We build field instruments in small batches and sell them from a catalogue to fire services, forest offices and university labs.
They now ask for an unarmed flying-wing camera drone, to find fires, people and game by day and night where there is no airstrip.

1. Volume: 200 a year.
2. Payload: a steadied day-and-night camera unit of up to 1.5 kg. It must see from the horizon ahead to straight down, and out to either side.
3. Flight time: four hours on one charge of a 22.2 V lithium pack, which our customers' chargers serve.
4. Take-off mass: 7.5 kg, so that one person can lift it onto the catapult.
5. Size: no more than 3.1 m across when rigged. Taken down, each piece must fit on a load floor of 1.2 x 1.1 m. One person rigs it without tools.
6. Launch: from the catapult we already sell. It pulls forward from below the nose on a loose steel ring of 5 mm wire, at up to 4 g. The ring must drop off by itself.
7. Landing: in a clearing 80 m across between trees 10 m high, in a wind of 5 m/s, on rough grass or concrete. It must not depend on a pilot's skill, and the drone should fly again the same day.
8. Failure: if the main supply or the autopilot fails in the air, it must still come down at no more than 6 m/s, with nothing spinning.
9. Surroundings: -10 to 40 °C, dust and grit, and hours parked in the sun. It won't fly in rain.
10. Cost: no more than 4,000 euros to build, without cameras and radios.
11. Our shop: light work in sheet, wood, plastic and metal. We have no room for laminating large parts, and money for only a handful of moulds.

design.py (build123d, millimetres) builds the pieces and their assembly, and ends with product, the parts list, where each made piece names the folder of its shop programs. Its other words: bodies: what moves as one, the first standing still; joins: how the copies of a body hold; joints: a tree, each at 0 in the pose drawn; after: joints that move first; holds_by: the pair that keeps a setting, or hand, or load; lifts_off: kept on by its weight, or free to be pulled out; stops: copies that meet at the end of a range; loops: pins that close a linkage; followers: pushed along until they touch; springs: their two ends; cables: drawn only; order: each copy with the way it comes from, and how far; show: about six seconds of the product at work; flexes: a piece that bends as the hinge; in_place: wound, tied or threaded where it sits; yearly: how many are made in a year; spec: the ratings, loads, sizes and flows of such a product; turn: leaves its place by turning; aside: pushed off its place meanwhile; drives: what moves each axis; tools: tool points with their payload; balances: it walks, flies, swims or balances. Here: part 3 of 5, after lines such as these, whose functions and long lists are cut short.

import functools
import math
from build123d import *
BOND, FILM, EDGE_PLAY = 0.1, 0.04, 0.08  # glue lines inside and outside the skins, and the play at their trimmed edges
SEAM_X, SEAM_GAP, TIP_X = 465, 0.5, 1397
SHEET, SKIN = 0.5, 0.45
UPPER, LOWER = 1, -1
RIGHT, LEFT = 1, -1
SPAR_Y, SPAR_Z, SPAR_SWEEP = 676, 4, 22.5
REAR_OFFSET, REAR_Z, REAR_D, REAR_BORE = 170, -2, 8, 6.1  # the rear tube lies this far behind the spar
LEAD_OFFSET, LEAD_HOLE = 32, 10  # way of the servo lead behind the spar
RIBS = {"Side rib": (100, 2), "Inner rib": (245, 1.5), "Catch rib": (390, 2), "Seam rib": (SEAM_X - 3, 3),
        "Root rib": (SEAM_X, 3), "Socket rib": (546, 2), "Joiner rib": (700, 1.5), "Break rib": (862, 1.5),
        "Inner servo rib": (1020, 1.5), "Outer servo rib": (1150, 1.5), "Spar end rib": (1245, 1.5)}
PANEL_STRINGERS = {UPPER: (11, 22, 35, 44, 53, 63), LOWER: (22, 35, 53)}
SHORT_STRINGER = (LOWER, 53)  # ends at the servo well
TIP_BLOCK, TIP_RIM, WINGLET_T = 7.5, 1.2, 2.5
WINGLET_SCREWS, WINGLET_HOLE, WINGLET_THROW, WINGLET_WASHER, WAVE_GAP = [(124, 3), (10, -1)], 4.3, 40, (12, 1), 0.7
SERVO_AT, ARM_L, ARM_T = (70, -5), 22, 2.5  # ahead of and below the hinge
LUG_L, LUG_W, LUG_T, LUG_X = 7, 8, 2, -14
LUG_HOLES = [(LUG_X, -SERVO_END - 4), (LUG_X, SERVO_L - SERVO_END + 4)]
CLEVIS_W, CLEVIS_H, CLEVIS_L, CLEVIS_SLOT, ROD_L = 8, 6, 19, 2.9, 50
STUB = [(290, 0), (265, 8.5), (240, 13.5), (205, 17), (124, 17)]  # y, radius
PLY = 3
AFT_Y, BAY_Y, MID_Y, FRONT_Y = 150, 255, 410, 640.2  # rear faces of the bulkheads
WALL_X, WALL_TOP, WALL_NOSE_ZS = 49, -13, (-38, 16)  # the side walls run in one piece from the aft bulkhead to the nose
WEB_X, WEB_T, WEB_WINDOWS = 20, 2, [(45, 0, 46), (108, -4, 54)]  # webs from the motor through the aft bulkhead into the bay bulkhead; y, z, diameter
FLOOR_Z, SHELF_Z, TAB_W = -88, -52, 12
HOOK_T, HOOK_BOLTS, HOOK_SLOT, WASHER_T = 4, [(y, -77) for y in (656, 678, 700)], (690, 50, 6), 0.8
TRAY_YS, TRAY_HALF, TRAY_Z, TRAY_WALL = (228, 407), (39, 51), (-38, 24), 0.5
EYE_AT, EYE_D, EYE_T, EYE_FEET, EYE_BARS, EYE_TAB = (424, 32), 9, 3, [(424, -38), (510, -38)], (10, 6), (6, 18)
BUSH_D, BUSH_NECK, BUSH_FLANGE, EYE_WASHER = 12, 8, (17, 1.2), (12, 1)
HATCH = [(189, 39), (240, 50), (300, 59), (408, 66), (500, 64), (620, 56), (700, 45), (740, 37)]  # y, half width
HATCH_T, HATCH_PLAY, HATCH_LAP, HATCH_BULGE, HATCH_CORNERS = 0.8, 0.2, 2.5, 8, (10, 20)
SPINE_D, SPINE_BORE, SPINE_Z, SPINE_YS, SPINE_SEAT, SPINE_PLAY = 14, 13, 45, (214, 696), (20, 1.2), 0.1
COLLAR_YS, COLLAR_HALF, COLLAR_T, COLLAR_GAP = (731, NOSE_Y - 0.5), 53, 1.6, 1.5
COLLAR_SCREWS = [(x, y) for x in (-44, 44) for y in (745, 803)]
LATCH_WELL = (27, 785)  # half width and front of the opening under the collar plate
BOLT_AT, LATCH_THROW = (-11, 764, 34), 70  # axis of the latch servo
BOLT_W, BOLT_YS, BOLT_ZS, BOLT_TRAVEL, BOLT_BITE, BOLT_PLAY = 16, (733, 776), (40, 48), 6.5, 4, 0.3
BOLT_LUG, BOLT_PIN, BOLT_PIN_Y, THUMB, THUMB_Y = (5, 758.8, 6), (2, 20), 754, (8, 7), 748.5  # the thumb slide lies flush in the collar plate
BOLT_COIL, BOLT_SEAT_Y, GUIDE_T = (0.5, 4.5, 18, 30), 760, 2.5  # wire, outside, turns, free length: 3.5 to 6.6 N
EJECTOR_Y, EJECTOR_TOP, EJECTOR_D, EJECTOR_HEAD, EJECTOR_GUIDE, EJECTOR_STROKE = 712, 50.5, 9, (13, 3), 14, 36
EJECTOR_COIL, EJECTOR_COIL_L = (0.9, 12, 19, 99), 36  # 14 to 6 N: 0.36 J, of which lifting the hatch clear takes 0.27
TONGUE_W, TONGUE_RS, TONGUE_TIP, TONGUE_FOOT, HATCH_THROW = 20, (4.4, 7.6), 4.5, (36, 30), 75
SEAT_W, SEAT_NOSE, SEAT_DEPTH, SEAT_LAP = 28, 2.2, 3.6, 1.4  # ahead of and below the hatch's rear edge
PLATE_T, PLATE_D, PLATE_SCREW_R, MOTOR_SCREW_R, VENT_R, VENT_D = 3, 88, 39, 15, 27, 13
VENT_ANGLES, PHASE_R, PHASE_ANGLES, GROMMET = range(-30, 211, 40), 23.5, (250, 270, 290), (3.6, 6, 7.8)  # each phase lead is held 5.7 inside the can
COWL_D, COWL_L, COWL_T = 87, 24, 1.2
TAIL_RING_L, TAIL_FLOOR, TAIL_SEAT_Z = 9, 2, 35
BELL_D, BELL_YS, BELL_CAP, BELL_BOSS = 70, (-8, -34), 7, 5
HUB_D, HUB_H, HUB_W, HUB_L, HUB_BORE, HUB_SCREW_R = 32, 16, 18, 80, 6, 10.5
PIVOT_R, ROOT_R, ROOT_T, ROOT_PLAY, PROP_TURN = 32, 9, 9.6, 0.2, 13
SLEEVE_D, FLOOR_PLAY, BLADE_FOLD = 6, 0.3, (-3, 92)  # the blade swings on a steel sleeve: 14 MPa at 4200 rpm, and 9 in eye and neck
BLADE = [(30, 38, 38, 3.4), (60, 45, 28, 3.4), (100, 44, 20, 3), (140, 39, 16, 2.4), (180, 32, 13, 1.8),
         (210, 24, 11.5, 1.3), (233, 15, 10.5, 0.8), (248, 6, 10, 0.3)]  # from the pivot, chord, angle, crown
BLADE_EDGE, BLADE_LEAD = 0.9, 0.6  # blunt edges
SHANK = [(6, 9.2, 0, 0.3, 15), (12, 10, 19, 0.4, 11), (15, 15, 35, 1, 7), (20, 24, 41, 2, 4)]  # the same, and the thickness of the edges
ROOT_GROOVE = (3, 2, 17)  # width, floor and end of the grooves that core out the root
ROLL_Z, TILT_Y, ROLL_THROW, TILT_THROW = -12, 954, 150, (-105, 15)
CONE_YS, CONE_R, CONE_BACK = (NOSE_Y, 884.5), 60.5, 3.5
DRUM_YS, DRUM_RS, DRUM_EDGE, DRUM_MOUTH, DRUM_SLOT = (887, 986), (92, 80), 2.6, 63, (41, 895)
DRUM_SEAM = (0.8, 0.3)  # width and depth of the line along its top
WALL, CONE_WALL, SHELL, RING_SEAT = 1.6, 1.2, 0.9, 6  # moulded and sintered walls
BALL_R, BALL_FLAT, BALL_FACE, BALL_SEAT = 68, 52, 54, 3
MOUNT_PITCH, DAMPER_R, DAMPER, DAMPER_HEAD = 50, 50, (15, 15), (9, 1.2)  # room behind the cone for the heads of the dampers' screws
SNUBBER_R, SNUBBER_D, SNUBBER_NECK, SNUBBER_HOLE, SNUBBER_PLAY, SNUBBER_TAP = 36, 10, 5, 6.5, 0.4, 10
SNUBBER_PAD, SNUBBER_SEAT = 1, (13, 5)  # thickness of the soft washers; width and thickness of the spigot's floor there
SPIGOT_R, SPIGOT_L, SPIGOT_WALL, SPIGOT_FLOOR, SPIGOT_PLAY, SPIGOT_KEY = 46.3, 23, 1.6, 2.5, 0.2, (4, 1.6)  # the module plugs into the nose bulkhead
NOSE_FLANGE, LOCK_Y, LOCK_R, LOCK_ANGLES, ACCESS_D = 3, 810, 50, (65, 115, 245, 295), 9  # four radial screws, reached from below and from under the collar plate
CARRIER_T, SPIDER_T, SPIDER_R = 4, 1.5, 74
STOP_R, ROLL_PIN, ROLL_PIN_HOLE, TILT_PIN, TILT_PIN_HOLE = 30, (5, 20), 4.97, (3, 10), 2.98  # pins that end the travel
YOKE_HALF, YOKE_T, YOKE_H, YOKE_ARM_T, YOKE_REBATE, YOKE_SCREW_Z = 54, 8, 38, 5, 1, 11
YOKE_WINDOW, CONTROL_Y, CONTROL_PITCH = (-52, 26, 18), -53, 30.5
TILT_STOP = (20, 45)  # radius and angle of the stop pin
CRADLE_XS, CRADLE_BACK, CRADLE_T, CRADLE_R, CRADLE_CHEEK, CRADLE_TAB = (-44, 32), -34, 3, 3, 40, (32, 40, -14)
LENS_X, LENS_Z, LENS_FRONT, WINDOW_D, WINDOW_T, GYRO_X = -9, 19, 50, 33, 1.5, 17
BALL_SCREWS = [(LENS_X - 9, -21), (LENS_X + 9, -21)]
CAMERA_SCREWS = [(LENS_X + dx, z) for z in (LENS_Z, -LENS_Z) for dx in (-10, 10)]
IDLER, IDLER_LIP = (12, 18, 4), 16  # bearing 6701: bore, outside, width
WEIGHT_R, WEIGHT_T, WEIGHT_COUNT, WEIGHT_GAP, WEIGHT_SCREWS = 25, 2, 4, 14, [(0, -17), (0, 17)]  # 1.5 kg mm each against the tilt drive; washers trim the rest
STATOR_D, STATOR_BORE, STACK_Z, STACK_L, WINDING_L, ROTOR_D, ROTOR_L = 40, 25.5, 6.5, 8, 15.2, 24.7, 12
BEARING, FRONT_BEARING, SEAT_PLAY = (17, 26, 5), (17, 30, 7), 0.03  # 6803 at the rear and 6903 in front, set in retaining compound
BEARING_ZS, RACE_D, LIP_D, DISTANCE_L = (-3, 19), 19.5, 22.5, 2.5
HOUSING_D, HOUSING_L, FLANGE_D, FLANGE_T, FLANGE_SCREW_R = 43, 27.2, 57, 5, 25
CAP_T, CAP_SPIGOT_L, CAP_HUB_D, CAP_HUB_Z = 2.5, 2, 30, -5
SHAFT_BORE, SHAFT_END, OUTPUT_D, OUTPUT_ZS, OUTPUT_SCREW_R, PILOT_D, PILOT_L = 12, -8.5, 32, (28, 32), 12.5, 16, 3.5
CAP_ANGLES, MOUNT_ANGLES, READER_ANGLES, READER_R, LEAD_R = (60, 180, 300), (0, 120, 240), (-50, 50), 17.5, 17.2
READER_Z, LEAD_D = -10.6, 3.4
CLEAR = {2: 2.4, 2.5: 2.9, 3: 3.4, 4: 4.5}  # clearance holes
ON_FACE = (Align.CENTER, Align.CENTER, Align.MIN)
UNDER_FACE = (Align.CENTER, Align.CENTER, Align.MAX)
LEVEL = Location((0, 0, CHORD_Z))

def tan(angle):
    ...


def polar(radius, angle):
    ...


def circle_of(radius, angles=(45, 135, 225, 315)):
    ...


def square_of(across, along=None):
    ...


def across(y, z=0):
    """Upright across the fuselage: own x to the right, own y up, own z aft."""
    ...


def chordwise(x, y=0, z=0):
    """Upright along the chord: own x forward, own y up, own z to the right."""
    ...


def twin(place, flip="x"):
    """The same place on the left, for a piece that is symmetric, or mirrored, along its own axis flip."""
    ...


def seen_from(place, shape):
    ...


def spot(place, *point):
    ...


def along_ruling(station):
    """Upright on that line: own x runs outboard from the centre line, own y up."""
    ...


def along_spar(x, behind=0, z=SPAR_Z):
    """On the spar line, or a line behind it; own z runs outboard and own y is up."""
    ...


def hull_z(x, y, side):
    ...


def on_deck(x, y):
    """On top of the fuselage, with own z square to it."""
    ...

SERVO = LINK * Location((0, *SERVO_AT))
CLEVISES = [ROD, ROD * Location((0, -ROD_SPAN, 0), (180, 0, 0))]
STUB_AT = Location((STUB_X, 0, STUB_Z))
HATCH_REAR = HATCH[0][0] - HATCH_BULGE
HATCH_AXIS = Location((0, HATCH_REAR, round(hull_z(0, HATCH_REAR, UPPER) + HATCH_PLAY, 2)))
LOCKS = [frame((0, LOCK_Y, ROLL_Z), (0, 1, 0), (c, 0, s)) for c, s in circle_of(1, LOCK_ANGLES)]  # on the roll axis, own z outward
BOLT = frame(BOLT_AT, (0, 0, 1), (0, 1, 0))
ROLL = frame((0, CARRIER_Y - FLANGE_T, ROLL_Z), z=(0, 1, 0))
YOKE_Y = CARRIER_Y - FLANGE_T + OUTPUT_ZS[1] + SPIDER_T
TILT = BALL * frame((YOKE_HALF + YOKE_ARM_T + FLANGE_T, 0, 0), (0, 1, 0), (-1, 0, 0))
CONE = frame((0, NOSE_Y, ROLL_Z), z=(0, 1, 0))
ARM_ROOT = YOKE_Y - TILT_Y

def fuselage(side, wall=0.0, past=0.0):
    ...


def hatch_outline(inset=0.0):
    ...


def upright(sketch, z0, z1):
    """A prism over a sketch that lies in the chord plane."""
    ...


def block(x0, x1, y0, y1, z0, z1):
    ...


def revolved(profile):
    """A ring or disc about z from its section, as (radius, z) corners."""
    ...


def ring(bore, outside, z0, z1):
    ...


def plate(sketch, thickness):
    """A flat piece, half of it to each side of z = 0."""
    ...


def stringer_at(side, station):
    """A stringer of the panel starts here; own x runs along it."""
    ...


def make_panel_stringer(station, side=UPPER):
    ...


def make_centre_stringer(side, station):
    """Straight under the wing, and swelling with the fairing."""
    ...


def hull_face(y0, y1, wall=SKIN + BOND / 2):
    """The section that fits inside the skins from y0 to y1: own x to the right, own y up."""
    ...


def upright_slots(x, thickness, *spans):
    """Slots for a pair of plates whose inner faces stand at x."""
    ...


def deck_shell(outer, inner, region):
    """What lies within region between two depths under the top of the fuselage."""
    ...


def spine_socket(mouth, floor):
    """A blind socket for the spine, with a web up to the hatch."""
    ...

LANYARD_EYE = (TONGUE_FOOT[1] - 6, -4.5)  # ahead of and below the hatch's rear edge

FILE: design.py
def make_hatch_tongue():
    """A short hook round the hatch's rear edge, with a foot that is bonded under the hatch, an eye for the lanyard and a socket for the spine."""
    (inner, outer), (width, length) = TONGUE_RS, TONGUE_FOOT
    with BuildPart() as tongue:
        with BuildSketch(Plane.YZ):
            Circle(outer)
            Circle(inner, mode=Mode.SUBTRACT)
            Polygon((-TONGUE_TIP, -SEAT_DEPTH - 0.15), (-TONGUE_TIP, -outer - 1), (outer + 1, -outer - 1), (outer + 1, 3), (0, 3), (0, -SEAT_DEPTH - 0.15), align=None, mode=Mode.INTERSECT)
            Polygon((outer - 2, -4), (outer + 6, -1), (outer + 6, 3), (outer - 2, 3), align=None)
        extrude(amount=TONGUE_W / 2, both=True)
        with BuildSketch(Plane.YZ):
            end = spot(HATCH_AXIS.inverse(), 0, SPINE_YS[0] - 1, SPINE_Z - SPINE_D / 2)
            Polygon((outer - 2, -4), (end.Y, end.Z), (end.Y, 3), (outer - 2, 3), align=None)
            with Locations(LANYARD_EYE):
                Circle(2, mode=Mode.SUBTRACT)
        extrude(amount=2, both=True)
        add(seen_from(HATCH_AXIS, spine_socket(SPINE_YS[0] + SPINE_SEAT[0], SPINE_YS[0])))
        add(seen_from(HATCH_AXIS, deck_shell(-3, 1.8, block(-width / 2, width / 2, HATCH_REAR + outer + 1, HATCH_REAR + length + 1, 30, 80))))
        add(seen_from(HATCH_AXIS, fuselage(UPPER, BOND - HATCH_PLAY, 3)), mode=Mode.INTERSECT)
    return tongue.part


def make_tongue_seat():
    back = AFT_Y + PLY + 2 - HATCH_REAR
    with BuildPart() as seat:  # bonded under the deck
        with BuildSketch(Plane.YZ):
            Polygon((back, -SEAT_DEPTH - 2), (-TONGUE_TIP - 8, -SEAT_DEPTH - 2), (-TONGUE_TIP - 4, -SEAT_DEPTH), (SEAT_NOSE - 0.8, -SEAT_DEPTH), (SEAT_NOSE, 0.8 - SEAT_DEPTH), (SEAT_NOSE, 3), (back, 3), align=None)
        extrude(amount=SEAT_W / 2, both=True)
        with Locations(*[(side * (SEAT_W + TONGUE_W + 2 * BOLT_PLAY) / 4, 0, 0) for side in (RIGHT, LEFT)]):  # cheeks that guide the tongue
            Box((SEAT_W - TONGUE_W) / 2 - BOLT_PLAY, 2 * TONGUE_RS[1], 2 * TONGUE_RS[1])
        add(seen_from(HATCH_AXIS, fuselage(UPPER, SKIN + BOND, 3)), mode=Mode.INTERSECT)
        with BuildPart():  # a bead that keeps the bridle off the skin's edge
            with BuildSketch(Plane.YZ) as bead:
                Polygon((SEAT_LAP + 0.15, 0.8 - SEAT_DEPTH), (SEAT_NOSE, 0.8 - SEAT_DEPTH), (SEAT_NOSE + 1.4, -0.2), (SEAT_LAP + 0.15, -0.2), align=None)
                fillet(bead.vertices().sort_by(Axis.X)[-1], 0.8)
            extrude(amount=TONGUE_W / 2, both=True)
            add(seen_from(HATCH_AXIS, fuselage(UPPER, BOND, 3)), mode=Mode.INTERSECT)
    return seat.part


BOLT_Z, BOLT_COIL_L = sum(BOLT_ZS) / 2, BOLT_YS[1] + BOLT_TRAVEL - BOLT_SEAT_Y
EJECTOR_SEAT = EJECTOR_TOP - EJECTOR_HEAD[1] - EJECTOR_COIL_L
EJECTOR_FOOT = EJECTOR_SEAT - EJECTOR_GUIDE - EJECTOR_STROKE


def make_bolt_spring():
    wire, outside, *_ = BOLT_COIL
    return ring(outside - 2 * wire, outside, 0, BOLT_COIL_L)


def make_ejector_spring():
    wire, outside, *_ = EJECTOR_COIL
    return ring(outside - 2 * wire, outside, 0, EJECTOR_COIL_L)


def make_ejector():
    r, (head, high), foot = EJECTOR_D / 2, EJECTOR_HEAD, EJECTOR_FOOT - EJECTOR_TOP
    return revolved([(0, 0), (head / 2 - 1, 0), (head / 2, -1), (head / 2, -high), (r, -high), (r, foot + 0.5), (r - 0.5, foot), (1.15, foot), (1.15, foot + 11), (0, foot + 11)])


def make_latch_bolt():
    """The keeper's ramp pushes its nose back, so the hatch snaps shut without power."""
    (y0, y1), (z0, z1), (lug_x, lug_y, lug_d) = BOLT_YS, BOLT_ZS, BOLT_LUG
    top = hull_z(0, THUMB_Y, UPPER) + BOND + COLLAR_T
    with BuildPart() as bolt:
        with BuildSketch(Plane.YZ):
            Polygon((y0, z0), (y1 - 0.8, z0), (y1, z0 + 0.8), (y1, z1 - 0.8), (y1 - 0.8, z1), (y0 + 6, z1), (y0, z0 + 0.8), align=None)
            with Locations((BOLT_PIN_Y + BOLT_PIN[0] / 2, BOLT_Z)):
                Rectangle(BOLT_TRAVEL + BOLT_PIN[0] + 0.5, BOLT_PIN[0] + 0.6, align=(Align.MAX, Align.CENTER), mode=Mode.SUBTRACT)
        extrude(amount=BOLT_W / 2, both=True)
        with Locations((lug_x - 0.05, lug_y, z0)):  # the servo's arm pushes here
            Cylinder(lug_d / 2, z0 - BOLT_AT[2] + ARM_T / 2, align=UNDER_FACE)
        with Locations((0, THUMB_Y, z1)):
            Box(*THUMB, top - z1, align=ON_FACE)
        with Locations((0, THUMB_Y, top)):  # groove for the nail
            Box(THUMB[0], 2.5, 4, mode=Mode.SUBTRACT)
        with Locations(across(BOLT_SEAT_Y, BOLT_Z)):
            Cylinder(BOLT_COIL[1] / 2 + BOLT_PLAY, y1 - BOLT_SEAT_Y, align=UNDER_FACE, mode=Mode.SUBTRACT)
    return bolt.part


def make_latch_keeper():
    ledge, face, lip, half = BOLT_ZS[0] - 0.15, BOLT_YS[0] - 0.5, BOLT_YS[0] + BOLT_BITE, BOLT_W / 2
    back, flank = SPINE_YS[1] + 2, half + BOLT_PLAY + GUIDE_T + 1.2
    with BuildPart() as keeper:
        add(deck_shell(-3, 1.8, block(-20, 20, EJECTOR_Y - 12, lip, 30, 80)))
        with BuildSketch(Plane.YZ):
            Polygon((face - 11, 70), (face - 11, 51), (face - 4, ledge - 2), (face - 4, ledge - 6), (face, ledge - 6), (lip, ledge - 1), (lip, ledge), (face, ledge), (face, 70), align=None)
        extrude(amount=half, both=True)
        with BuildSketch(Plane.XZ.offset(-lip)):  # the tapered flanks centre the hatch between the cheeks of the collar plate
            Polygon((half - 3, ledge - 6), (half, ledge - 6), (half, ledge + 4), align=None)
            mirror(about=Plane.YZ)
        extrude(amount=20, mode=Mode.SUBTRACT)
        with Locations((0, EJECTOR_Y, EJECTOR_TOP)):
            Cylinder(EJECTOR_HEAD[0] / 2 + 1, 10, align=ON_FACE)
        add(spine_socket(SPINE_YS[1] - SPINE_SEAT[0], back))
        with BuildSketch(Plane.YZ.offset(flank)):  # two webs pass outside the collar plate's cheeks, from the spine to the ramp
            Polygon((back, SPINE_Z - 5), (back + 2, SPINE_Z - 5), (lip, BOLT_ZS[1] + 1), (lip, 70), (back, 70), align=None)
        web = extrude(amount=1.6)
        mirror(web, about=Plane.YZ)
        add(block(-flank, flank, back, back + 2, SPINE_Z - 5, 70))
        add(fuselage(UPPER, BOND - HATCH_PLAY, 3), mode=Mode.INTERSECT)
    return keeper.part


COLLAR_SEATS = [on_deck(x, y) * Location((0, 0, BOND + COLLAR_T + 0.3)) for x, y in COLLAR_SCREWS]
BOLT_SCREWS = [BOLT * Location((x, y, -LUG_T / 2), (180, 0, 0)) for x, y in LUG_HOLES]


COLLAR_REAR = HATCH[-1][0] + COLLAR_GAP + 0.5

def make_collar_plate():
    (z0, z1), end, inner = BOLT_ZS, BOLT_YS[1] + BOLT_TRAVEL, BOLT_W / 2 + BOLT_PLAY
    outer = inner + GUIDE_T
    with BuildSketch() as outline:
        with Locations((0, sum(COLLAR_YS) / 2)):
            RectangleRounded(2 * COLLAR_HALF, COLLAR_YS[1] - COLLAR_YS[0], 3)
        add(hatch_outline(-COLLAR_GAP), mode=Mode.SUBTRACT)
    with BuildPart() as collar:
        add(deck_shell(-3, -0.03, upright(outline.sketch, 10, 80)))
        with Locations(*[(seat.position.X, seat.position.Y + LUG_T, seat.position.Z - 5) for seat in BOLT_SCREWS]):
            Box(7.4, 7, 60, align=(Align.CENTER, Align.MIN, Align.MIN))  # legs for the latch servo
        add(block(-outer, outer, COLLAR_REAR, end + 2, z0 - GUIDE_T, 60))  # guide of the bolt
        for y in (COLLAR_REAR, LATCH_WELL[1] - 8):  # ribs that carry the ejector's thrust to the edges of the well
            add(block(0.5 - LATCH_WELL[0], LATCH_WELL[0] - 0.5, y, y + 3, z0 - GUIDE_T, 60))
        add(fuselage(UPPER, -BOND - COLLAR_T, 3), mode=Mode.INTERSECT)
        with BuildSketch(Plane.YZ):  # cheeks that carry the ejector
            Polygon((COLLAR_REAR + 1, z0 - GUIDE_T), (COLLAR_REAR + 1, z1 + 1), (EJECTOR_Y + 12, z1 + 1), (EJECTOR_Y - 7, EJECTOR_SEAT), (EJECTOR_Y - 7, EJECTOR_SEAT - 3),
                    (EJECTOR_Y + 10, EJECTOR_SEAT - 3), (BOLT_YS[0] + 3, z0 - GUIDE_T), align=None)
        extrude(amount=outer, both=True)
        add(block(-inner, inner, EJECTOR_Y - 10, BOLT_YS[1] - 6, EJECTOR_SEAT, z0), mode=Mode.SUBTRACT)
        add(block(-inner, inner, EJECTOR_Y - 10, end, z0 - BOLT_PLAY, z1 + BOLT_PLAY), mode=Mode.SUBTRACT)
        add(block(-inner, inner, EJECTOR_Y - 10, COLLAR_REAR, z0, z1 + 2), mode=Mode.SUBTRACT)
        add(block(-THUMB[0] / 2 - BOLT_PLAY, THUMB[0] / 2 + BOLT_PLAY, BOLT_YS[0], THUMB_Y + THUMB[1] / 2 + BOLT_TRAVEL + BOLT_PLAY, z0, 60), mode=Mode.SUBTRACT)
        with Locations((0, EJECTOR_Y, EJECTOR_SEAT)):
            Cylinder(EJECTOR_D / 2 + 2, EJECTOR_GUIDE, align=UNDER_FACE)
            Cylinder(EJECTOR_D / 2 + BOLT_PLAY, EJECTOR_GUIDE, align=UNDER_FACE, mode=Mode.SUBTRACT)
        with Locations(chordwise(0, BOLT_PIN_Y, BOLT_Z)):
            Cylinder(BOLT_PIN[0] / 2 + 0.02, 2 * outer, mode=Mode.SUBTRACT)
        with Locations(*COLLAR_SEATS):
            Cylinder(4.4, 1.2, align=UNDER_FACE)
            Cylinder(CLEAR[4] / 2, 8, mode=Mode.SUBTRACT)
        with Locations(*BOLT_SCREWS):
            Cylinder(0.9, 10, align=UNDER_FACE, mode=Mode.SUBTRACT)
    return collar.part


INSERT_DEPTH = SKIN + BOND + 0.3


def make_collar_doubler():
    with BuildSketch() as outline:
        with Locations((0, 778)):
            RectangleRounded(100, 82, 5)
        with Locations((0, LATCH_WELL[1] + 2)):
            Rectangle(2 * LATCH_WELL[0] + 4, 70, align=(Align.CENTER, Align.MAX), mode=Mode.SUBTRACT)
    with BuildPart() as doubler:
        add(deck_shell(SKIN + BOND, SKIN + 2.2, upright(outline.sketch, 10, 80)))
        with Locations(*[on_deck(x, y) * Location((0, 0, -INSERT_DEPTH)) for x, y in COLLAR_SCREWS]):
            Cylinder(4.8, 7, align=UNDER_FACE)
            Cylinder(2.5, 20, mode=Mode.SUBTRACT)
        with Locations(*LOCKS[:2]):
            Cylinder(ACCESS_D / 2, 70, align=ON_FACE, mode=Mode.SUBTRACT)
    return doubler.part


# ---------------------------------------------------------------- motor and propeller

def make_tail_ring():
    with BuildPart() as tail:
        loft([hull_face(y, y).moved(Location((0, 0, -y))) for y in (0, TAIL_RING_L)], ruled=True)
        with BuildSketch(Plane.XY.offset(-TAIL_FLOOR)):
            Circle(PLATE_SCREW_R + 3.5)
            with Locations(*square_of(2 * WEB_X + WEB_T, 2 * TAIL_SEAT_Z)):  # jaws for the tail webs
                Rectangle(WEB_T + 4, 12, mode=Mode.SUBTRACT)
            with Locations(*circle_of(PLATE_SCREW_R)):
                Circle(4.6, mode=Mode.SUBTRACT)
            add(upright_slots(WEB_X, WEB_T, (BOND - TAIL_SEAT_Z, TAIL_SEAT_Z - BOND)))
        extrude(amount=-TAIL_RING_L, mode=Mode.SUBTRACT)
        Hole(VENT_R + VENT_D / 2 + 1.5, TAIL_FLOOR)
        with Locations(*circle_of(PLATE_SCREW_R)):
            Cylinder(2, 20, mode=Mode.SUBTRACT)
    return tail.part


def make_motor_plate():
    with BuildSketch() as disc:
        Circle(PLATE_D / 2)
        Circle(7.5, mode=Mode.SUBTRACT)
        with Locations(*circle_of(PLATE_SCREW_R)):
            Circle(CLEAR[3] / 2, mode=Mode.SUBTRACT)
        with Locations(*circle_of(MOTOR_SCREW_R)):  # motor face: 4 x M4 on a 30 mm circle
            Circle(CLEAR[4] / 2, mode=Mode.SUBTRACT)
        with Locations(*circle_of(VENT_R, VENT_ANGLES)):
            Circle(VENT_D / 2, mode=Mode.SUBTRACT)
        with Locations(*circle_of(PHASE_R, PHASE_ANGLES)):
            Circle(GROMMET[1] / 2, mode=Mode.SUBTRACT)
    return plate(disc.sketch, PLATE_T)


def make_motor_cowl():
    r, bore = COWL_D / 2, BELL_D / 2 + 0.6
    with BuildPart() as cowl:
        add(revolved([(bore, 0), (r, 0), (r, COWL_L - 0.5), (r - 0.5, COWL_L), (r - COWL_T, COWL_L), (r - COWL_T, COWL_T), (bore, COWL_T)]))
        with Locations(*circle_of(PLATE_SCREW_R)):
            Cylinder(CLEAR[3] / 2, 6, mode=Mode.SUBTRACT)
    return cowl.part


def make_motor_grommet():
    bore, r, lip = (d / 2 for d in GROMMET)
    return revolved([(bore, 1), (lip, 1), (lip, 0), (r, 0), (r, -PLATE_T), (lip, -PLATE_T), (lip, -PLATE_T - 1), (bore, -PLATE_T - 1)])


BELL_Z0, BELL_Z1 = (-y - PLATE_T for y in BELL_YS)  # the motor's own z runs aft from its mounting face


def make_motor_base():
    with BuildPart() as base:
        add(revolved([(4.05, 0), (19, 0), (19, 6), (11, 6.5), (11, BELL_Z1 - 6), (4.05, BELL_Z1 - 6)]))
        with Locations(*circle_of(MOTOR_SCREW_R)):
            Cylinder(2, 6, align=ON_FACE, mode=Mode.SUBTRACT)
    return base.part


def make_motor_windings():
    with BuildPart() as windings:
        with BuildSketch(Plane.XY.offset(BELL_Z0 + 2)):
            Circle(BELL_D / 2 - 4.5)
            Circle(11, mode=Mode.SUBTRACT)
            with PolarLocations(25, 12):
                Rectangle(16, 2, mode=Mode.SUBTRACT)
        extrude(amount=BELL_Z1 - BELL_CAP - BELL_Z0 - 3)
    return windings.part


def make_motor_can():
    return ring(BELL_D - 8, BELL_D, BELL_Z0, BELL_Z1 - BELL_CAP)


def make_motor_bell():
    r, z0, face = BELL_D / 2, BELL_Z1 - BELL_CAP, BELL_Z1 + BELL_BOSS
    with BuildPart() as bell:
        add(revolved([(0, 0.5), (4, 0.5), (4, BELL_Z1 - 5.5), (14, BELL_Z1 - 5.5), (16, BELL_Z1 - 2.5), (r - 5, BELL_Z1 - 3), (r - 3, z0), (r, z0), (r, z0 + 3),
                      (r - 3, BELL_Z1 - 0.5), (15, BELL_Z1), (15, face), (HUB_BORE / 2 - 0.02, face), (HUB_BORE / 2 - 0.02, face + HUB_H), (2, face + HUB_H + 1), (0, face + HUB_H + 1)]))
        with BuildSketch(Plane.XY.offset(z0 + 1)):
            with PolarLocations(23.5, 4, 45 + PROP_TURN):
                Ellipse(6, 10)
        extrude(amount=BELL_CAP, mode=Mode.SUBTRACT)
        with Locations(*[(x, y, face) for x, y in circle_of(HUB_SCREW_R)]):
            Hole(1.5, 8)
    return bell.part


HUB_CBORE, SLOT_FLOOR, PIVOT_HOLE = (6, 6), PIVOT_R - ROOT_R - FLOOR_PLAY, 4.1
ROOT_HOLE, SLEEVE_L = SLEEVE_D + 0.1, ROOT_T + 2 * ROOT_PLAY


def hub_outline():
    with BuildSketch() as outline:
        Rectangle(HUB_L, HUB_W)
        Circle(HUB_D / 2)
        fillet([v for v in outline.vertices() if abs(v.X) < HUB_D / 2], 6)
    return outline.sketch


def make_propeller_yoke():
    with BuildPart() as yoke:
        extrude(hub_outline(), amount=HUB_H, dir=(0, 0, 1))
        with Locations((0, 0, HUB_H)):
            Hole(HUB_BORE / 2)
            with Locations(*circle_of(HUB_SCREW_R)):
                CounterBoreHole(CLEAR[3] / 2, HUB_CBORE[0] / 2, HUB_CBORE[1])
        with PolarLocations(SLOT_FLOOR, 2):  # the floor of each slot stops its blade open and folded
            Box(HUB_L, ROOT_T + 2 * ROOT_PLAY, 3 * HUB_H, align=(Align.MIN, Align.CENTER, Align.CENTER), mode=Mode.SUBTRACT)
        with Locations(*[across(0, HUB_H / 2) * Location((x, 0)) for x in (-PIVOT_R, PIVOT_R)]):
            Cylinder(PIVOT_HOLE / 2, 2 * HUB_W, mode=Mode.SUBTRACT)
    return yoke.part


def blade_rows():
    """x, leading and trailing edge as (y, z), thickness of the edges, crown: the shank, then the blade."""
    rows = []
    for x, chord, angle, crown, edge, ahead in [*((*row, 0.5) for row in SHANK), *((*row, BLADE_EDGE, BLADE_LEAD) for row in BLADE)]:
        dz, dy = polar(chord, angle)
        rows.append((x, (ahead * dy, -ahead * dz), ((ahead - 1) * dy, (1 - ahead) * dz), edge, crown))
    return rows


def blade_loft(section):
    sections = [section(*row) for row in blade_rows()]
    return Solid.make_loft(sections[:len(SHANK) + 1], ruled=True).fuse(Solid.make_loft(sections[len(SHANK):]))


def blade_section(x, nose, tail, edge, crown):
    nose, tail, up = Vector(x, *nose), Vector(x, *tail), Vector(0, 1, 0)
    back = [nose + (tail - nose) * t + up * (edge / 2 + crown * h) for t, h in ((0, 0), (0.12, 0.7), (0.35, 1), (0.7, 0.62), (1, 0))]
    corners = [back[-1], tail - up * edge / 2, nose - up * edge / 2, back[0]]
    return Wire([Edge.make_spline(back, parameters=[0, 0.2, 0.42, 0.72, 1]), *(Edge.make_line(p, q) for p, q in zip(corners, corners[1:]))])


def blade_blank():
    lean = ROOT_R * tan(1)
    with BuildPart() as blade:
        with BuildSketch():
            Circle(ROOT_R)
            Polygon((-ROOT_R, 0), (0, 0), (0, ROOT_R), (lean - ROOT_R, ROOT_R), align=None)  # heel that stops the open blade
            Polygon((0, -ROOT_R), (ROOT_R + 1 - lean, -ROOT_R), (ROOT_R + 1, 0), (ROOT_R + 1 - lean, ROOT_R), (0, ROOT_R), align=None)
        extrude(amount=ROOT_T / 2, both=True)
        with BuildSketch(Plane.YZ):  # draft on the cheeks
            Polygon((0, -ROOT_T / 2), (2 * ROOT_R, 2 * lean - ROOT_T / 2), (2 * ROOT_R, ROOT_T / 2 - 2 * lean), (0, ROOT_T / 2), align=None)
            mirror(about=Plane.YZ)
        extrude(amount=2 * ROOT_R, both=True, mode=Mode.INTERSECT)
        add(blade_loft(blade_section))
        width, floor, end = ROOT_GROOVE
        with BuildSketch(Plane.YZ.offset(end)):
            Polygon((floor, 0.3 - width / 2), (ROOT_R + 1, -width / 2), (ROOT_R + 1, width / 2), (floor, width / 2 - 0.3), align=None)
            mirror(about=Plane.YZ)
        extrude(amount=-end - ROOT_R - 1, mode=Mode.SUBTRACT)
    return blade.part


def make_blade():
    with BuildPart() as blade:
        add(blade_blank())
        Hole(ROOT_HOLE / 2)
    return blade.part


# ---------------------------------------------------------------- camera module

CONE_L, CONE_BAND, CONE_FLOOR = CONE_YS[1] - CONE_YS[0], 3, 2
DRUM_ZS = [y - YOKE_Y for y in DRUM_YS]


def cone_body():
    """Own z runs forward from the nose bulkhead; the pads for the dampers are cored out from the rear."""
    with BuildPart() as body:
        add(revolved([(0, 0), (CONE_R, 0), (DRUM_RS[0], CONE_L - CONE_BAND), (DRUM_RS[0], CONE_L), (0, CONE_L)]))
        with PolarLocations(DAMPER_R, 4):
            Cone(6.2, 6, CONE_BACK - CONE_FLOOR, align=ON_FACE, mode=Mode.SUBTRACT)
    return body.part


def make_nose_cone():
    r, slope = DRUM_RS[0], (DRUM_RS[0] - CONE_R) / (CONE_L - CONE_BAND)
    with BuildPart() as cone:
        add(cone_body())
        add(revolved([(0, CONE_FLOOR), (CONE_R + slope * CONE_FLOOR - CONE_WALL * math.hypot(1, slope), CONE_FLOOR), (r - CONE_WALL - 0.1, CONE_L - CONE_BAND + 0.2),
                      (r - CONE_WALL, CONE_L), (0, CONE_L)]), mode=Mode.SUBTRACT)
        with Locations((0, 0, CONE_FLOOR)):
            with PolarLocations(DAMPER_R, 4):
                Cone(DAMPER[0] / 2 + 0.7, DAMPER[0] / 2 + 0.5, CONE_BACK - CONE_FLOOR, align=ON_FACE)
            with Locations(*square_of(MOUNT_PITCH)):  # payload mount: four M4 inserts on a 50 mm square
                Cone(5.15, 5, 6, align=ON_FACE)
        fillet(cone.edges().filter_by_position(Axis.Z, CONE_FLOOR - 0.1, CONE_FLOOR + 0.1), CONE_WALL / 2)
        Hole(23)
        with PolarLocations(DAMPER_R, 4):
            Hole(CLEAR[4] / 2)
        with PolarLocations(SNUBBER_R, 4):
            Hole(SNUBBER_HOLE / 2)
        with Locations(*square_of(MOUNT_PITCH)):
            Hole(2.5)
    return cone.part


def make_module_spigot():
    """Screwed to the back of the cone on the bench; own z runs forward from the nose bulkhead, own y points down."""
    r, bore = SPIGOT_R, SPIGOT_R - SPIGOT_WALL
    with BuildPart() as spigot:
        add(revolved([(24, 0), (r, 0), (r, 1 - SPIGOT_L), (r - 0.7, -SPIGOT_L), (bore, -SPIGOT_L), (bore, -SPIGOT_FLOOR), (24, -SPIGOT_FLOOR)]))
        with Locations(*[CONE.inverse() * lock * Location((0, 0, r - 0.4)) for lock in LOCKS]):
            Cylinder(5, 7, align=UNDER_FACE)
            Cylinder(2.5, 16, mode=Mode.SUBTRACT)
        add(block(-SPIGOT_KEY[0] / 2, SPIGOT_KEY[0] / 2, -r - SPIGOT_KEY[1], 0.5 - r, 4 - SPIGOT_L, 0))
        with Locations(*square_of(MOUNT_PITCH)):
            Cylinder(CLEAR[4] / 2, 2 * SPIGOT_FLOOR, mode=Mode.SUBTRACT)
        with BuildSketch():
            with PolarLocations(SNUBBER_R + 5, 4):
                SlotCenterToCenter(10, SNUBBER_SEAT[0])
            Circle(bore + 0.5, mode=Mode.INTERSECT)
        extrude(amount=-SNUBBER_SEAT[1])
        with PolarLocations(SNUBBER_R, 4):
            Cylinder(SNUBBER_HOLE / 2, 2 * SNUBBER_SEAT[1], mode=Mode.SUBTRACT)
        with PolarLocations(DAMPER_R, 4):
            Cylinder(DAMPER_HEAD[0] / 2 - 1, 2 * DAMPER_HEAD[1], mode=Mode.SUBTRACT)
    return spigot.part


def drum_body(wall=0.0):
    """Own z runs forward from the yoke's rear face; own y points down, to the slot for the cameras."""
    (z0, z1), (r0, r1) = DRUM_ZS, (r - wall for r in DRUM_RS)
    with BuildPart() as body:
        with BuildSketch(Plane.XZ) as section:
            with BuildLine():
                flank = ThreePointArc((r0, z0), ((r0 + r1) / 2 + 1, (z0 + z1) / 2), (r1, z1 - wall))
                Polyline(flank @ 1, (0, z1 - wall), (0, z0), flank @ 0)
            make_face()
            fillet(section.vertices().sort_by(Axis.X)[-2], DRUM_EDGE - wall)
        revolve(axis=Axis.Z)
    return body.part


def make_drum():
    half, z0 = DRUM_SLOT[0], DRUM_SLOT[1] - YOKE_Y
    with BuildPart() as drum:
        add(drum_body())
        add(drum_body(WALL), mode=Mode.SUBTRACT)
        Hole(DRUM_MOUTH)
        add((drum_body(-1) & block(-DRUM_SEAM[0] / 2, DRUM_SEAM[0] / 2, -100, -DRUM_MOUTH, DRUM_ZS[0] + 1, DRUM_ZS[1] - DRUM_EDGE)) - drum_body(DRUM_SEAM[1]), mode=Mode.SUBTRACT)
        with BuildSketch(Plane.XZ) as slot:
            Polygon((-half, z0), (half, z0), (half + 100 * tan(1.5), z0 + 100), (-half - 100 * tan(1.5), z0 + 100), align=None)
            fillet(slot.vertices().group_by(Axis.Y)[0], 20)
        extrude(amount=-DRUM_RS[0] - 5, mode=Mode.SUBTRACT)
    return drum.part


def make_drum_ring():
    """Bonded into the drum's rear edge: a labyrinth lip inside the cone, and four posts for the spider."""
    z0, r = DRUM_ZS[0], DRUM_RS[0] - WALL - BOND
    lip, seat = DRUM_RS[0] - 7, r - RING_SEAT * tan(5)
    with BuildPart() as collar:
        add(revolved([(lip - SHELL, z0 - 7), (lip, z0 - 7), (lip, z0), (r, z0), (seat, z0 + RING_SEAT), (seat - SHELL, z0 + RING_SEAT), (r - SHELL, z0 + SHELL), (lip - SHELL, z0 + SHELL)]))
        with PolarLocations(SPIDER_R, 4, 45):
            Cylinder(3.6, z0 + SHELL, align=ON_FACE)
            with Locations((0, 0, z0 - 6)):
                Box(lip - SPIDER_R - 0.5, 3, 6 + SHELL, align=(Align.MIN, Align.CENTER, Align.MIN))
            Cylinder(1.15, 40, mode=Mode.SUBTRACT)
    return collar.part


def make_ball_shell(side):
    """The upper or lower half of the ball, about the point where the two axes cross."""
    seat = CRADLE_TAB[1]
    with BuildPart() as shell:
        Sphere(BALL_R, rotation=(90, 0, 0))
        add(block(-BALL_FLAT, BALL_FLAT, -BALL_R - 1, BALL_FACE, BOND, BALL_R + 1), mode=Mode.INTERSECT)
        with BuildPart(mode=Mode.SUBTRACT):
            Sphere(BALL_R - SHELL, rotation=(90, 0, 0))
            add(block(SHELL - BALL_FLAT, BALL_FLAT - SHELL, -BALL_R, BALL_FACE - 2 * WINDOW_T, -1, BALL_R), mode=Mode.INTERSECT)
            with Locations(*[(x, y, seat) for x, y in BALL_SCREWS]):
                Cylinder(4.5, BALL_R, align=ON_FACE, mode=Mode.SUBTRACT)
        with Locations(*[(x, y, seat + BALL_SEAT) for x, y in BALL_SCREWS]):
            Cylinder(3.3, BALL_R, align=ON_FACE, mode=Mode.SUBTRACT)
            Cylinder(CLEAR[3] / 2, 3 * BALL_SEAT, mode=Mode.SUBTRACT)
        with Locations(across(BALL_FACE, LENS_Z) * Location((LENS_X, 0))):
            Cylinder(WINDOW_D / 2 + 0.6, WINDOW_T, align=ON_FACE, mode=Mode.SUBTRACT)
            Cylinder(WINDOW_D / 2 - 2, 10, mode=Mode.SUBTRACT)
        with Locations(chordwise(BALL_FLAT)):
            Cylinder(HOUSING_D / 2 + 0.7, 6, mode=Mode.SUBTRACT)
        with Locations(chordwise(-BALL_FLAT)):
            Cylinder(IDLER[0] / 2 + 2, 6, mode=Mode.SUBTRACT)
        if side == UPPER:  # track of the stop pin
            with BuildSketch(Plane(chordwise(-BALL_FLAT))):
                SlotArc(Edge.make_circle(TILT_STOP[0], start_angle=TILT_STOP[1] - TILT_THROW[1] - 1, end_angle=TILT_STOP[1] - TILT_THROW[0] + 1), TILT_PIN[0] + 0.8)
            extrude(amount=3, both=True, mode=Mode.SUBTRACT)
        else:
            mirror(about=Plane.XY, mode=Mode.REPLACE)
    return shell.part


def make_damper_plate():
    with BuildSketch() as carrier:
        Circle(STOP_R + 4)
        with PolarLocations(DAMPER_R / 2, 4):
            SlotCenterToCenter(DAMPER_R, DAMPER[0])
        Circle(HOUSING_D / 2 + 0.15, mode=Mode.SUBTRACT)
        with PolarLocations(DAMPER_R, 4):
            Circle(CLEAR[4] / 2, mode=Mode.SUBTRACT)
        with PolarLocations(SNUBBER_R, 4):
            Circle(CLEAR[3] / 2, mode=Mode.SUBTRACT)
        with Locations(*circle_of(FLANGE_SCREW_R, MOUNT_ANGLES)):
            Circle(1.25, mode=Mode.SUBTRACT)
        with Locations((-STOP_R, 0)):
            Circle(ROLL_PIN_HOLE / 2, mode=Mode.SUBTRACT)
    return plate(carrier.sketch, CARRIER_T)


def make_damper():
    with BuildPart() as damper:
        add(ring(0, DAMPER[0], 0, DAMPER[1]))
        with Locations((0, 0, 0), (0, 0, DAMPER[1])):
            Cylinder(2, 10, mode=Mode.SUBTRACT)
    return damper.part


SNUBBER_ZS = (-SNUBBER_SEAT[1] - SNUBBER_PLAY - SNUBBER_PAD, CONE_FLOOR + SNUBBER_PLAY + SNUBBER_PAD, CONE_BACK + DAMPER[1])  # end, shoulder and foot


def snubber_profile():
    """Own z runs forward from the nose bulkhead."""
    (end, shoulder, foot), neck = SNUBBER_ZS, SNUBBER_NECK / 2
    return [(neck - 0.3, end), (neck, end + 0.3), (neck, shoulder), (SNUBBER_D / 2, shoulder), (SNUBBER_D / 2, foot)]


def make_snubber():
    """Stands on the damper plate; its neck passes freely through the floors of cone and spigot, between two soft washers."""
    end, _, foot = SNUBBER_ZS
    with BuildPart() as snubber:
        add(revolved([(0, end), *snubber_profile(), (0, foot)]))
        with Locations((0, 0, end), (0, 0, foot)):
            Cylinder(1.5, 2 * SNUBBER_TAP, mode=Mode.SUBTRACT)
    return snubber.part


def make_drum_spider():
    with BuildSketch() as spider:
        Circle(OUTPUT_D / 2 + 4)
        with PolarLocations(SPIDER_R / 2, 4, 45):
            SlotCenterToCenter(SPIDER_R, 10)
        Circle(PILOT_D / 2 + 0.1, mode=Mode.SUBTRACT)
        with Locations(*circle_of(OUTPUT_SCREW_R), *circle_of(SPIDER_R)):
            Circle(CLEAR[3] / 2, mode=Mode.SUBTRACT)
    return plate(spider.sketch, SPIDER_T)


YOKE_POCKET, YOKE_CBORE, YOKE_TAP = (29, 11, 24, 11), (6, 3.5), 10  # pocket: x and y of its middle, length, width


def yoke_pockets():
    with BuildSketch() as pockets:
        with Locations(*square_of(2 * YOKE_POCKET[0], 2 * YOKE_POCKET[1])):
            RectangleRounded(*YOKE_POCKET[2:], 3.5)
    return pockets.sketch


def make_yoke_base():
    half = YOKE_HALF + YOKE_REBATE
    with BuildPart() as base:
        Box(2 * half, YOKE_H, YOKE_T, align=ON_FACE)
        extrude(yoke_pockets(), amount=YOKE_T, dir=(0, 0, 1), mode=Mode.SUBTRACT)
        with Locations((0, 0, YOKE_T)):
            Hole(PILOT_D / 2)
            with Locations(*circle_of(OUTPUT_SCREW_R)):
                CounterBoreHole(CLEAR[3] / 2, YOKE_CBORE[0] / 2, YOKE_CBORE[1])
            with Locations((STOP_R, 0)):
                Hole(ROLL_PIN_HOLE / 2)
        with Locations(*[chordwise(x, y, YOKE_T / 2) for x in (-half, half) for y in (-YOKE_SCREW_Z, YOKE_SCREW_Z)]):
            Cylinder(1.5, 2 * YOKE_TAP, mode=Mode.SUBTRACT)
    return base.part


def arm_outline(radius):
    with BuildSketch() as outline:
        with Locations((ARM_ROOT, 0)):
            Rectangle(-ARM_ROOT, YOKE_H, align=(Align.MIN, Align.CENTER))
        Circle(radius)
        fillet([v for v in outline.vertices() if ARM_ROOT + 1 < v.X < 0], 10)
    return outline.sketch


def arm_window():
    with BuildSketch() as opening:
        with Locations((YOKE_WINDOW[0], 0)):
            RectangleRounded(YOKE_WINDOW[1] + 8, YOKE_WINDOW[2] + 2, 6)
    return opening.sketch


ARM_SCREWS = [(ARM_ROOT + YOKE_T / 2, z) for z in (-YOKE_SCREW_Z, YOKE_SCREW_Z)]
CONTROL_HOLES = [(CONTROL_Y + y, z) for y, z in square_of(CONTROL_PITCH)]  # 30.5 mm pattern of small flight boards
DRIVE_ARM_R, IDLER_ARM_R = FLANGE_D / 2, TILT_STOP[0] + 4


def yoke_arm(radius):
    """Own z = 0 is the inner face, with the rebate that takes the base; the arm lies below it."""
    with BuildPart() as arm:
        extrude(arm_outline(radius), amount=YOKE_ARM_T, dir=(0, 0, -1))
        extrude(arm_window(), amount=YOKE_ARM_T, dir=(0, 0, -1), mode=Mode.SUBTRACT)
        with Locations((ARM_ROOT, 0)):
            Box(2 * YOKE_T, 2 * YOKE_H, 2 * YOKE_REBATE, mode=Mode.SUBTRACT)
        with Locations(*ARM_SCREWS):
            Hole(CLEAR[3] / 2)
    return arm.part


def make_drive_arm():
    with BuildPart() as arm:
        add(yoke_arm(DRIVE_ARM_R))
        Hole(HOUSING_D / 2 + 0.05)
        with Locations(*circle_of(FLANGE_SCREW_R, MOUNT_ANGLES)):
            Hole(1.25)
    return arm.part


def make_idler_arm():
    with BuildPart() as arm:
        add(yoke_arm(IDLER_ARM_R))
        CounterBoreHole(IDLER_LIP / 2, (IDLER[1] + SEAT_PLAY) / 2, IDLER[2])
        with Locations(*CONTROL_HOLES, *WEIGHT_SCREWS):
            Hole(1.5)
        with Locations(polar(*TILT_STOP)):
            Hole(TILT_PIN_HOLE / 2)
    return arm.part


def make_balance_weight():
    with BuildSketch() as weight:  # open to the rear, for the camera leads
        Circle(WEIGHT_R)
        with Locations((-WEIGHT_R, 0)):
            SlotCenterToCenter(2 * WEIGHT_R, WEIGHT_GAP, mode=Mode.SUBTRACT)
        with Locations(*WEIGHT_SCREWS):
            Circle(CLEAR[3] / 2, mode=Mode.SUBTRACT)
    return plate(weight.sketch, WEIGHT_T)


TRUNNION_SCREWS, TRUNNION_BORE, TRUNNION_PILOT = circle_of(OUTPUT_SCREW_R, (0, 180)), 8, (12, 2.5)


def trunnion_profile():
    """Own z runs outward from the cradle's cheek."""
    neck, r = YOKE_HALF + CRADLE_XS[0], (IDLER[0] - SEAT_PLAY) / 2
    pilot, deep = TRUNNION_PILOT[0] / 2 - 0.015, -TRUNNION_PILOT[1]
    return [(TRUNNION_BORE / 2, deep), (pilot - 0.4, deep), (pilot, deep + 0.4), (pilot, 0), (OUTPUT_D / 2, 0), (OUTPUT_D / 2, 2.5), (r + 0.8, 2.5), (r + 0.8, neck), (r, neck), (r, neck + 4.5), (r - 0.5, neck + 5), (TRUNNION_BORE / 2 + 0.5, neck + 5), (TRUNNION_BORE / 2, neck + 4.5)]


def make_trunnion():
    with BuildPart() as trunnion:
        add(revolved(trunnion_profile()))
        with Locations(*TRUNNION_SCREWS):
            Cylinder(CLEAR[2.5] / 2, 10, mode=Mode.SUBTRACT)
    return trunnion.part


CHEEK_FRONT, DRIVER_HOLE, CHEEK_SKIM = 19, 6.5, 0.4  # after folding, both cheeks are faced and their seats reamed in line


def make_camera_cradle():
    (x0, x1), (tab_w, tab_z, tab_y), t, r = (CRADLE_XS[0] - CHEEK_SKIM, CRADLE_XS[1] + CHEEK_SKIM), CRADLE_TAB, CRADLE_T, CRADLE_R
    with BuildPart() as cradle:
        with BuildSketch() as cheeks:
            Polygon((x0, CHEEK_FRONT), (x0, CRADLE_BACK), (x1, CRADLE_BACK), (x1, CHEEK_FRONT), (x1 - t, CHEEK_FRONT), (x1 - t, CRADLE_BACK + t), (x0 + t, CRADLE_BACK + t), (x0 + t, CHEEK_FRONT), align=None)
            fillet(cheeks.vertices().group_by(Axis.Y)[1], r)
            fillet(cheeks.vertices().group_by(Axis.Y)[0], r + t)
        extrude(amount=CRADLE_CHEEK / 2, both=True)
        with BuildSketch(Plane.YZ.offset(LENS_X)) as tabs:
            Polygon((tab_y, tab_z), (CRADLE_BACK, tab_z), (CRADLE_BACK, -tab_z), (tab_y, -tab_z), (tab_y, t - tab_z), (CRADLE_BACK + t, t - tab_z), (CRADLE_BACK + t, tab_z - t), (tab_y, tab_z - t), align=None)
            fillet(tabs.vertices().group_by(Axis.X)[1], r)
            fillet(tabs.vertices().group_by(Axis.X)[0], r + t)
        extrude(amount=tab_w / 2, both=True)
        with Locations(*BALL_SCREWS):
            Cylinder(1.5, 3 * tab_z, mode=Mode.SUBTRACT)
        with Locations(*[across(CRADLE_BACK, z) * Location((x, 0)) for x, z in CAMERA_SCREWS]):
            Cylinder(CLEAR[2.5] / 2, 3 * t, mode=Mode.SUBTRACT)
        with BuildSketch(Plane(chordwise(x1))):
            Circle(PILOT_D / 2)
            with Locations(*circle_of(OUTPUT_SCREW_R)):
                Circle(CLEAR[3] / 2)
        extrude(amount=-t, mode=Mode.SUBTRACT)
        with BuildSketch(Plane(chordwise(x0))):
            Circle(TRUNNION_PILOT[0] / 2)
            with Locations(*circle_of(OUTPUT_SCREW_R)):  # for the driver
                Circle(DRIVER_HOLE / 2)
            with Locations(*TRUNNION_SCREWS):
                Circle(1.25)
        extrude(amount=t, mode=Mode.SUBTRACT)
        add(block(*CRADLE_XS, -BALL_R, BALL_R, -BALL_R, BALL_R), mode=Mode.INTERSECT)
    return cradle.part


def camera(size, lens_d):
    """A camera block with its lens along z and two tapped holes in its back."""
    length = LENS_FRONT - CRADLE_BACK - CRADLE_T
    with BuildPart() as unit:
        Box(*size, align=ON_FACE)
        fillet(unit.edges().filter_by(Axis.Z), 3)
        add(revolved([(0, size[2]), (lens_d / 2 - 3, size[2]), (lens_d / 2 - 3, size[2] + 6), (lens_d / 2, size[2] + 12), (lens_d / 2, length), (lens_d / 2 - 2, length), (lens_d / 2 - 3, length - 2), (0, length - 1)]))
        with Locations((-10, 0), (10, 0)):
            Cylinder(1.25, 6, align=ON_FACE, mode=Mode.SUBTRACT)
    return unit.part


def make_thermal_camera():
    return camera((30, 30, 36), 31)


def make_daylight_camera():
    return camera((34, 30, 58), 29)


def make_camera_controller():
    with BuildPart() as board:
        with BuildSketch():
            RectangleRounded(37, 37, 3)
            with Locations(*square_of(CONTROL_PITCH)):
                Circle(1.6, mode=Mode.SUBTRACT)
        extrude(amount=1.6)
        Box(10, 10, 3, align=ON_FACE)
        with PolarLocations(14.5, 4):
            Box(5, 16, 5, align=ON_FACE)  # keyed sockets
    return board.part


def make_rate_sensor():
    with BuildPart() as board:
        Box(20, 16, 1.6, align=ON_FACE)
        Box(5, 5, 2.8, align=ON_FACE)
    return board.part


# ---------------------------------------------------------------- direct drive

def housing_profile():
    seat, r, shoulder, front = (FRONT_BEARING[1] + SEAT_PLAY) / 2, HOUSING_D / 2, STACK_Z + STACK_L, BEARING_ZS[1] + FRONT_BEARING[2]
    bore = STATOR_D / 2 + 0.025
    return [(bore + 0.4, 0), (FLANGE_D / 2, 0), (FLANGE_D / 2, FLANGE_T), (r, FLANGE_T), (r, 22), (r - 1, 23), (seat + 2, 23), (seat + 2, HOUSING_L), (seat - 1.8, HOUSING_L),
            (seat - 1.8, front), (seat, front), (seat, 19.8), (seat + 0.4, 19.4), (bore - 0.9, 19.4), (bore - 0.9, shoulder), (bore, shoulder), (bore, 0.4)]


def make_drive_housing():
    with BuildPart() as housing:
        add(revolved(housing_profile()))
        with Locations(*circle_of(FLANGE_SCREW_R, CAP_ANGLES)):
            Cylinder(1.25, 3 * FLANGE_T, mode=Mode.SUBTRACT)
        with Locations(*circle_of(FLANGE_SCREW_R, MOUNT_ANGLES)):
            Cylinder(CLEAR[2.5] / 2, 3 * FLANGE_T, mode=Mode.SUBTRACT)
    return housing.part


def cap_profile():
    seat, r, floor = (BEARING[1] + SEAT_PLAY) / 2, STATOR_D / 2, BEARING_ZS[0] - 1
    return [(LIP_D / 2, CAP_HUB_Z), (CAP_HUB_D / 2, CAP_HUB_Z), (CAP_HUB_D / 2, -CAP_T), (FLANGE_D / 2, -CAP_T), (FLANGE_D / 2, 0), (r, 0), (r, CAP_SPIGOT_L - 0.4), (r - 0.4, CAP_SPIGOT_L),
            (seat + 0.4, CAP_SPIGOT_L), (seat, CAP_SPIGOT_L - 0.4), (seat, floor), (LIP_D / 2, floor)]


def make_drive_cap():
    with BuildPart() as cap:
        add(revolved(cap_profile()))
        with Locations(*circle_of(FLANGE_SCREW_R, CAP_ANGLES + MOUNT_ANGLES)):
            Cylinder(CLEAR[2.5] / 2, 10, mode=Mode.SUBTRACT)
        with Locations(*circle_of(READER_R, READER_ANGLES)):
            Cylinder(1, 12, mode=Mode.SUBTRACT)
        with Locations((-LEAD_R, 0)):  # motor leads
            Cylinder(LEAD_D / 2, 12, mode=Mode.SUBTRACT)
    return cap.part


def make_lead_bush():
    r, length = LEAD_D / 2, CAP_T + CAP_SPIGOT_L
    return revolved([(1.1, -0.8), (r + 0.4, -0.8), (r + 0.4, 0), (r, 0), (r, length), (1.1, length)])


def shaft_profile():
    r, pilot, bore, (z0, z1), front = (BEARING[0] - SEAT_PLAY) / 2, PILOT_D / 2 - 0.02, SHAFT_BORE / 2, OUTPUT_ZS, BEARING_ZS[1] + FRONT_BEARING[2]
    return [(bore + 0.5, SHAFT_END), (r - 0.5, SHAFT_END), (r, SHAFT_END + 0.5), (r, front), (RACE_D / 2, front), (RACE_D / 2, z0), (OUTPUT_D / 2, z0), (OUTPUT_D / 2, z1),
            (pilot, z1), (pilot, z1 + PILOT_L - 0.4), (pilot - 0.4, z1 + PILOT_L), (bore + 0.5, z1 + PILOT_L), (bore, z1 + PILOT_L - 0.5), (bore, SHAFT_END + 0.5)]


def make_drive_shaft():
    with BuildPart() as shaft:
        add(revolved(shaft_profile()))
        with Locations(*[(x, y, OUTPUT_ZS[1]) for x, y in circle_of(OUTPUT_SCREW_R)]):
            Hole(1.5, 5)
    return shaft.part


DISTANCE_BORE, SLOT_R = BEARING[0] + 0.1, 16.2


def make_distance_ring():
    return ring(DISTANCE_BORE, RACE_D, 0, DISTANCE_L)

def make_stator_stack():
    with BuildPart() as stack:
        add(ring(STATOR_BORE, STATOR_D, 0, STACK_L))
        with PolarLocations(STATOR_BORE / 2, 12):
            Box(2.4, 1.2, STACK_L, align=ON_FACE, mode=Mode.SUBTRACT)
        with PolarLocations(SLOT_R, 12):
            Cylinder(1.5, STACK_L, align=ON_FACE, mode=Mode.SUBTRACT)
    return stack.part


def make_stator_windings():
    tall = (WINDING_L - STACK_L) / 2
    with BuildPart() as windings:
        for z in (-tall, STACK_L):
            add(ring(STATOR_BORE + 2.6, STATOR_D - 3, z, z + tall))
        with PolarLocations(SLOT_R, 12):
            Cylinder(1.5, STACK_L, align=ON_FACE)
        with Locations((0, 0, -tall), (0, 0, STACK_L + tall)):
            with PolarLocations(STATOR_D / 2 - 4, 12):
                Box(7, 0.8, tall * 1.5, mode=Mode.SUBTRACT)
    return windings.part


def make_rotor():
    with BuildPart() as rotor:
        add(ring(BEARING[0], ROTOR_D, 0, ROTOR_L))
        with PolarLocations(ROTOR_D / 2, 14):
            Box(3, 0.5, ROTOR_L, align=ON_FACE, mode=Mode.SUBTRACT)
    return rotor.part


def make_encoder_ring():
    z, r = BEARING_ZS[0], BEARING[0] / 2
    return revolved([(r, z), (RACE_D / 2, z), (RACE_D / 2, SHAFT_END + 2), (14, SHAFT_END + 2), (14, SHAFT_END), (r, SHAFT_END)])


def make_encoder_reader():
    with BuildPart() as reader:
        with BuildSketch(Plane.XY.offset(READER_Z)):
            SlotArc(Edge.make_circle(15, start_angle=READER_ANGLES[0], end_angle=READER_ANGLES[1]), 11)
        extrude(amount=1.6)
        with Locations(*[(x, y, READER_Z) for x, y in circle_of(READER_R, READER_ANGLES)]):
            Cylinder(2.1, -CAP_T - READER_Z, align=ON_FACE)
            Cylinder(1.1, 30, mode=Mode.SUBTRACT)
    return reader.part


# ---------------------------------------------------------------- standard parts

def make_inner_ring(bore, outside, width):
    r, land = bore / 2, bore / 2 + (outside - bore) * 0.16
    return revolved([(r + 0.2, 0), (land, 0), (land, width), (r + 0.2, width), (r, width - 0.2), (r, 0.2)])


def make_outer_ring(bore, outside, width):
    r, shield = outside / 2, bore / 2 + (outside - bore) * 0.16 + 0.05
    return revolved([(shield, 0), (r - 0.2, 0), (r, 0.2), (r, width - 0.2), (r - 0.2, width), (shield, width)])


def screw(d, length, head, key):
    """head: its outline as (radius, z) corners from the shank outward; key: the socket across its flats."""
    with BuildPart() as part:
        add(revolved([(0, -length), (0.38 * d, -length), (d / 2, 0.12 * d - length), (d / 2, 0), *head, (0, head[-1][1])]))
        with BuildSketch(Plane.XY.offset(head[-1][1])):
            RegularPolygon(key / 2, 6, major_radius=False)
        extrude(amount=-0.55 * head[-1][1], mode=Mode.SUBTRACT)
    return part.part


def make_cap_screw(d, length):  # ISO 4762
    r, key = {2: (1.9, 1.5), 2.5: (2.25, 2), 3: (2.75, 2.5), 4: (3.5, 3)}[d]
    return screw(d, length, [(r, 0), (r, 0.9 * d), (r - 0.08 * d, d)], key)


def make_button_screw(d, length):  # ISO 7380
    r, high = 0.95 * d, 0.55 * d
    return screw(d, length, [(r, 0), (r, 0.15 * high), (0.9 * r, 0.4 * high), (0.68 * r, 0.78 * high), (0.42 * r, high)], 0.63 * d)


def make_tapping_screw(d, length):
    r, high = 0.95 * d, 0.83 * d
    with BuildPart() as part:
        add(revolved([(0, -length), (0.1 * d, -length), (d / 2, 0.8 * d - length), (d / 2, 0), (r, 0), (r, 0.55 * high), (0.66 * r, high), (0, high)]))
        with Locations(Location((0, 0, high)), Location((0, 0, high), 90)):
            Box(r, 0.2 * d, high, mode=Mode.SUBTRACT)
    return part.part


def make_nut(d, high, lock=0.0):  # ISO 4032, or ISO 10511 with its nylon collar
    flats = {3: 5.5, 4: 7}[d]
    with BuildPart() as nut:
        with BuildSketch():
            RegularPolygon(flats / 2, 6, major_radius=False)
        extrude(amount=high)
        if lock:
            Cylinder(0.47 * flats, high + lock, align=ON_FACE)
        Hole(d / 2)
    return nut.part


def make_dowel(d, length):  # ISO 2338
    r, c = d / 2, d / 10
    return revolved([(0, 0), (r - c, 0), (r, c), (r, length - c), (r - c, length), (0, length)])


def make_insert(d, length):
    return ring(d, d + 1, -length, 0)


def make_tray_post():
    with BuildPart() as post:
        with BuildSketch():
            RegularPolygon(2.75, 6, major_radius=False)
        extrude(amount=TRAY_Z[0] - FLOOR_Z)
        with Locations((0, 0, 0), (0, 0, TRAY_Z[0] - FLOOR_Z)):
            Cylinder(1.5, 18, mode=Mode.SUBTRACT)
    return post.part


# ---------------------------------------------------------------- places of the copies

def pair(*places, flip="x"):
    """The places on the right, then their twins on the left."""
    return [*places, *(twin(p, flip) for p in places)]


def put(piece, *places):
    return [LEVEL * place * piece for place in places]


def heads(place, points, z, down=False):
    """Seats for screws at these points of a place, with the head above z or below it."""
    return [place * Location((x, y, z), (180 * down, 0, 0)) for x, y in points]


def rib_at(name):
    return pair(chordwise(RIBS[name][0] + RIBS[name][1] / 2), flip="z")


def centre_stringers(side, station):
    return put(make_centre_stringer(side, station), *pair(along_ruling(station), flip="z"))


def panel_stringers(station):
    """Right and left under the upper skin, then those of the lower skin, where it has the same."""
    sides = [side for side, stations in PANEL_STRINGERS.items() if station in stations and (side, station) != SHORT_STRINGER]
    return put(make_panel_stringer(station), *(place for side in sides for place in pair(stringer_at(side, station), flip="z")))


def drives(z=0):
    return [drive * Location((0, 0, z)) for drive in (ROLL, TILT)]


DATUM = Location()
SPARS, REARS, PLUGS = (pair(along_spar(SEAM_X, *line), flip="y") for line in ((0, SPAR_Z), (REAR_OFFSET, REAR_Z), (LEAD_OFFSET, SPAR_Z)))
SERVO_SCREWS = pair(*heads(SERVO, LUG_HOLES, -LUG_T / 2, True)) + BOLT_SCREWS
CLEVIS_SCREWS = pair(*[clevis * chordwise(CLEVIS_W / 2) for clevis in CLEVISES])
TIP_INSERTS, TIP_WASHERS, TIP_WAVES, TIP_SCREWS = (pair(*heads(chordwise(TIP_X), WINGLET_SCREWS, sum((WINGLET_T, WINGLET_WASHER[1], WAVE_GAP)[:k]))) for k in range(4))
CAPS = pair(STUB_AT * across(STUB[-1][0]))
HOOK_SCREWS, HOOK_NUTS = heads(chordwise(0), HOOK_BOLTS, PLY / 2 + HOOK_T), heads(chordwise(0), HOOK_BOLTS, -PLY / 2 - WASHER_T, True)
EYE_X = WALL_X + PLY + EYE_T / 2
EYE_BUSHES, EYE_WASHERS, EYE_SCREWS = (pair(*heads(chordwise(WALL_X), EYE_FEET, z)) for z in (0, PLY + EYE_T, PLY + EYE_T + EYE_WASHER[1]))
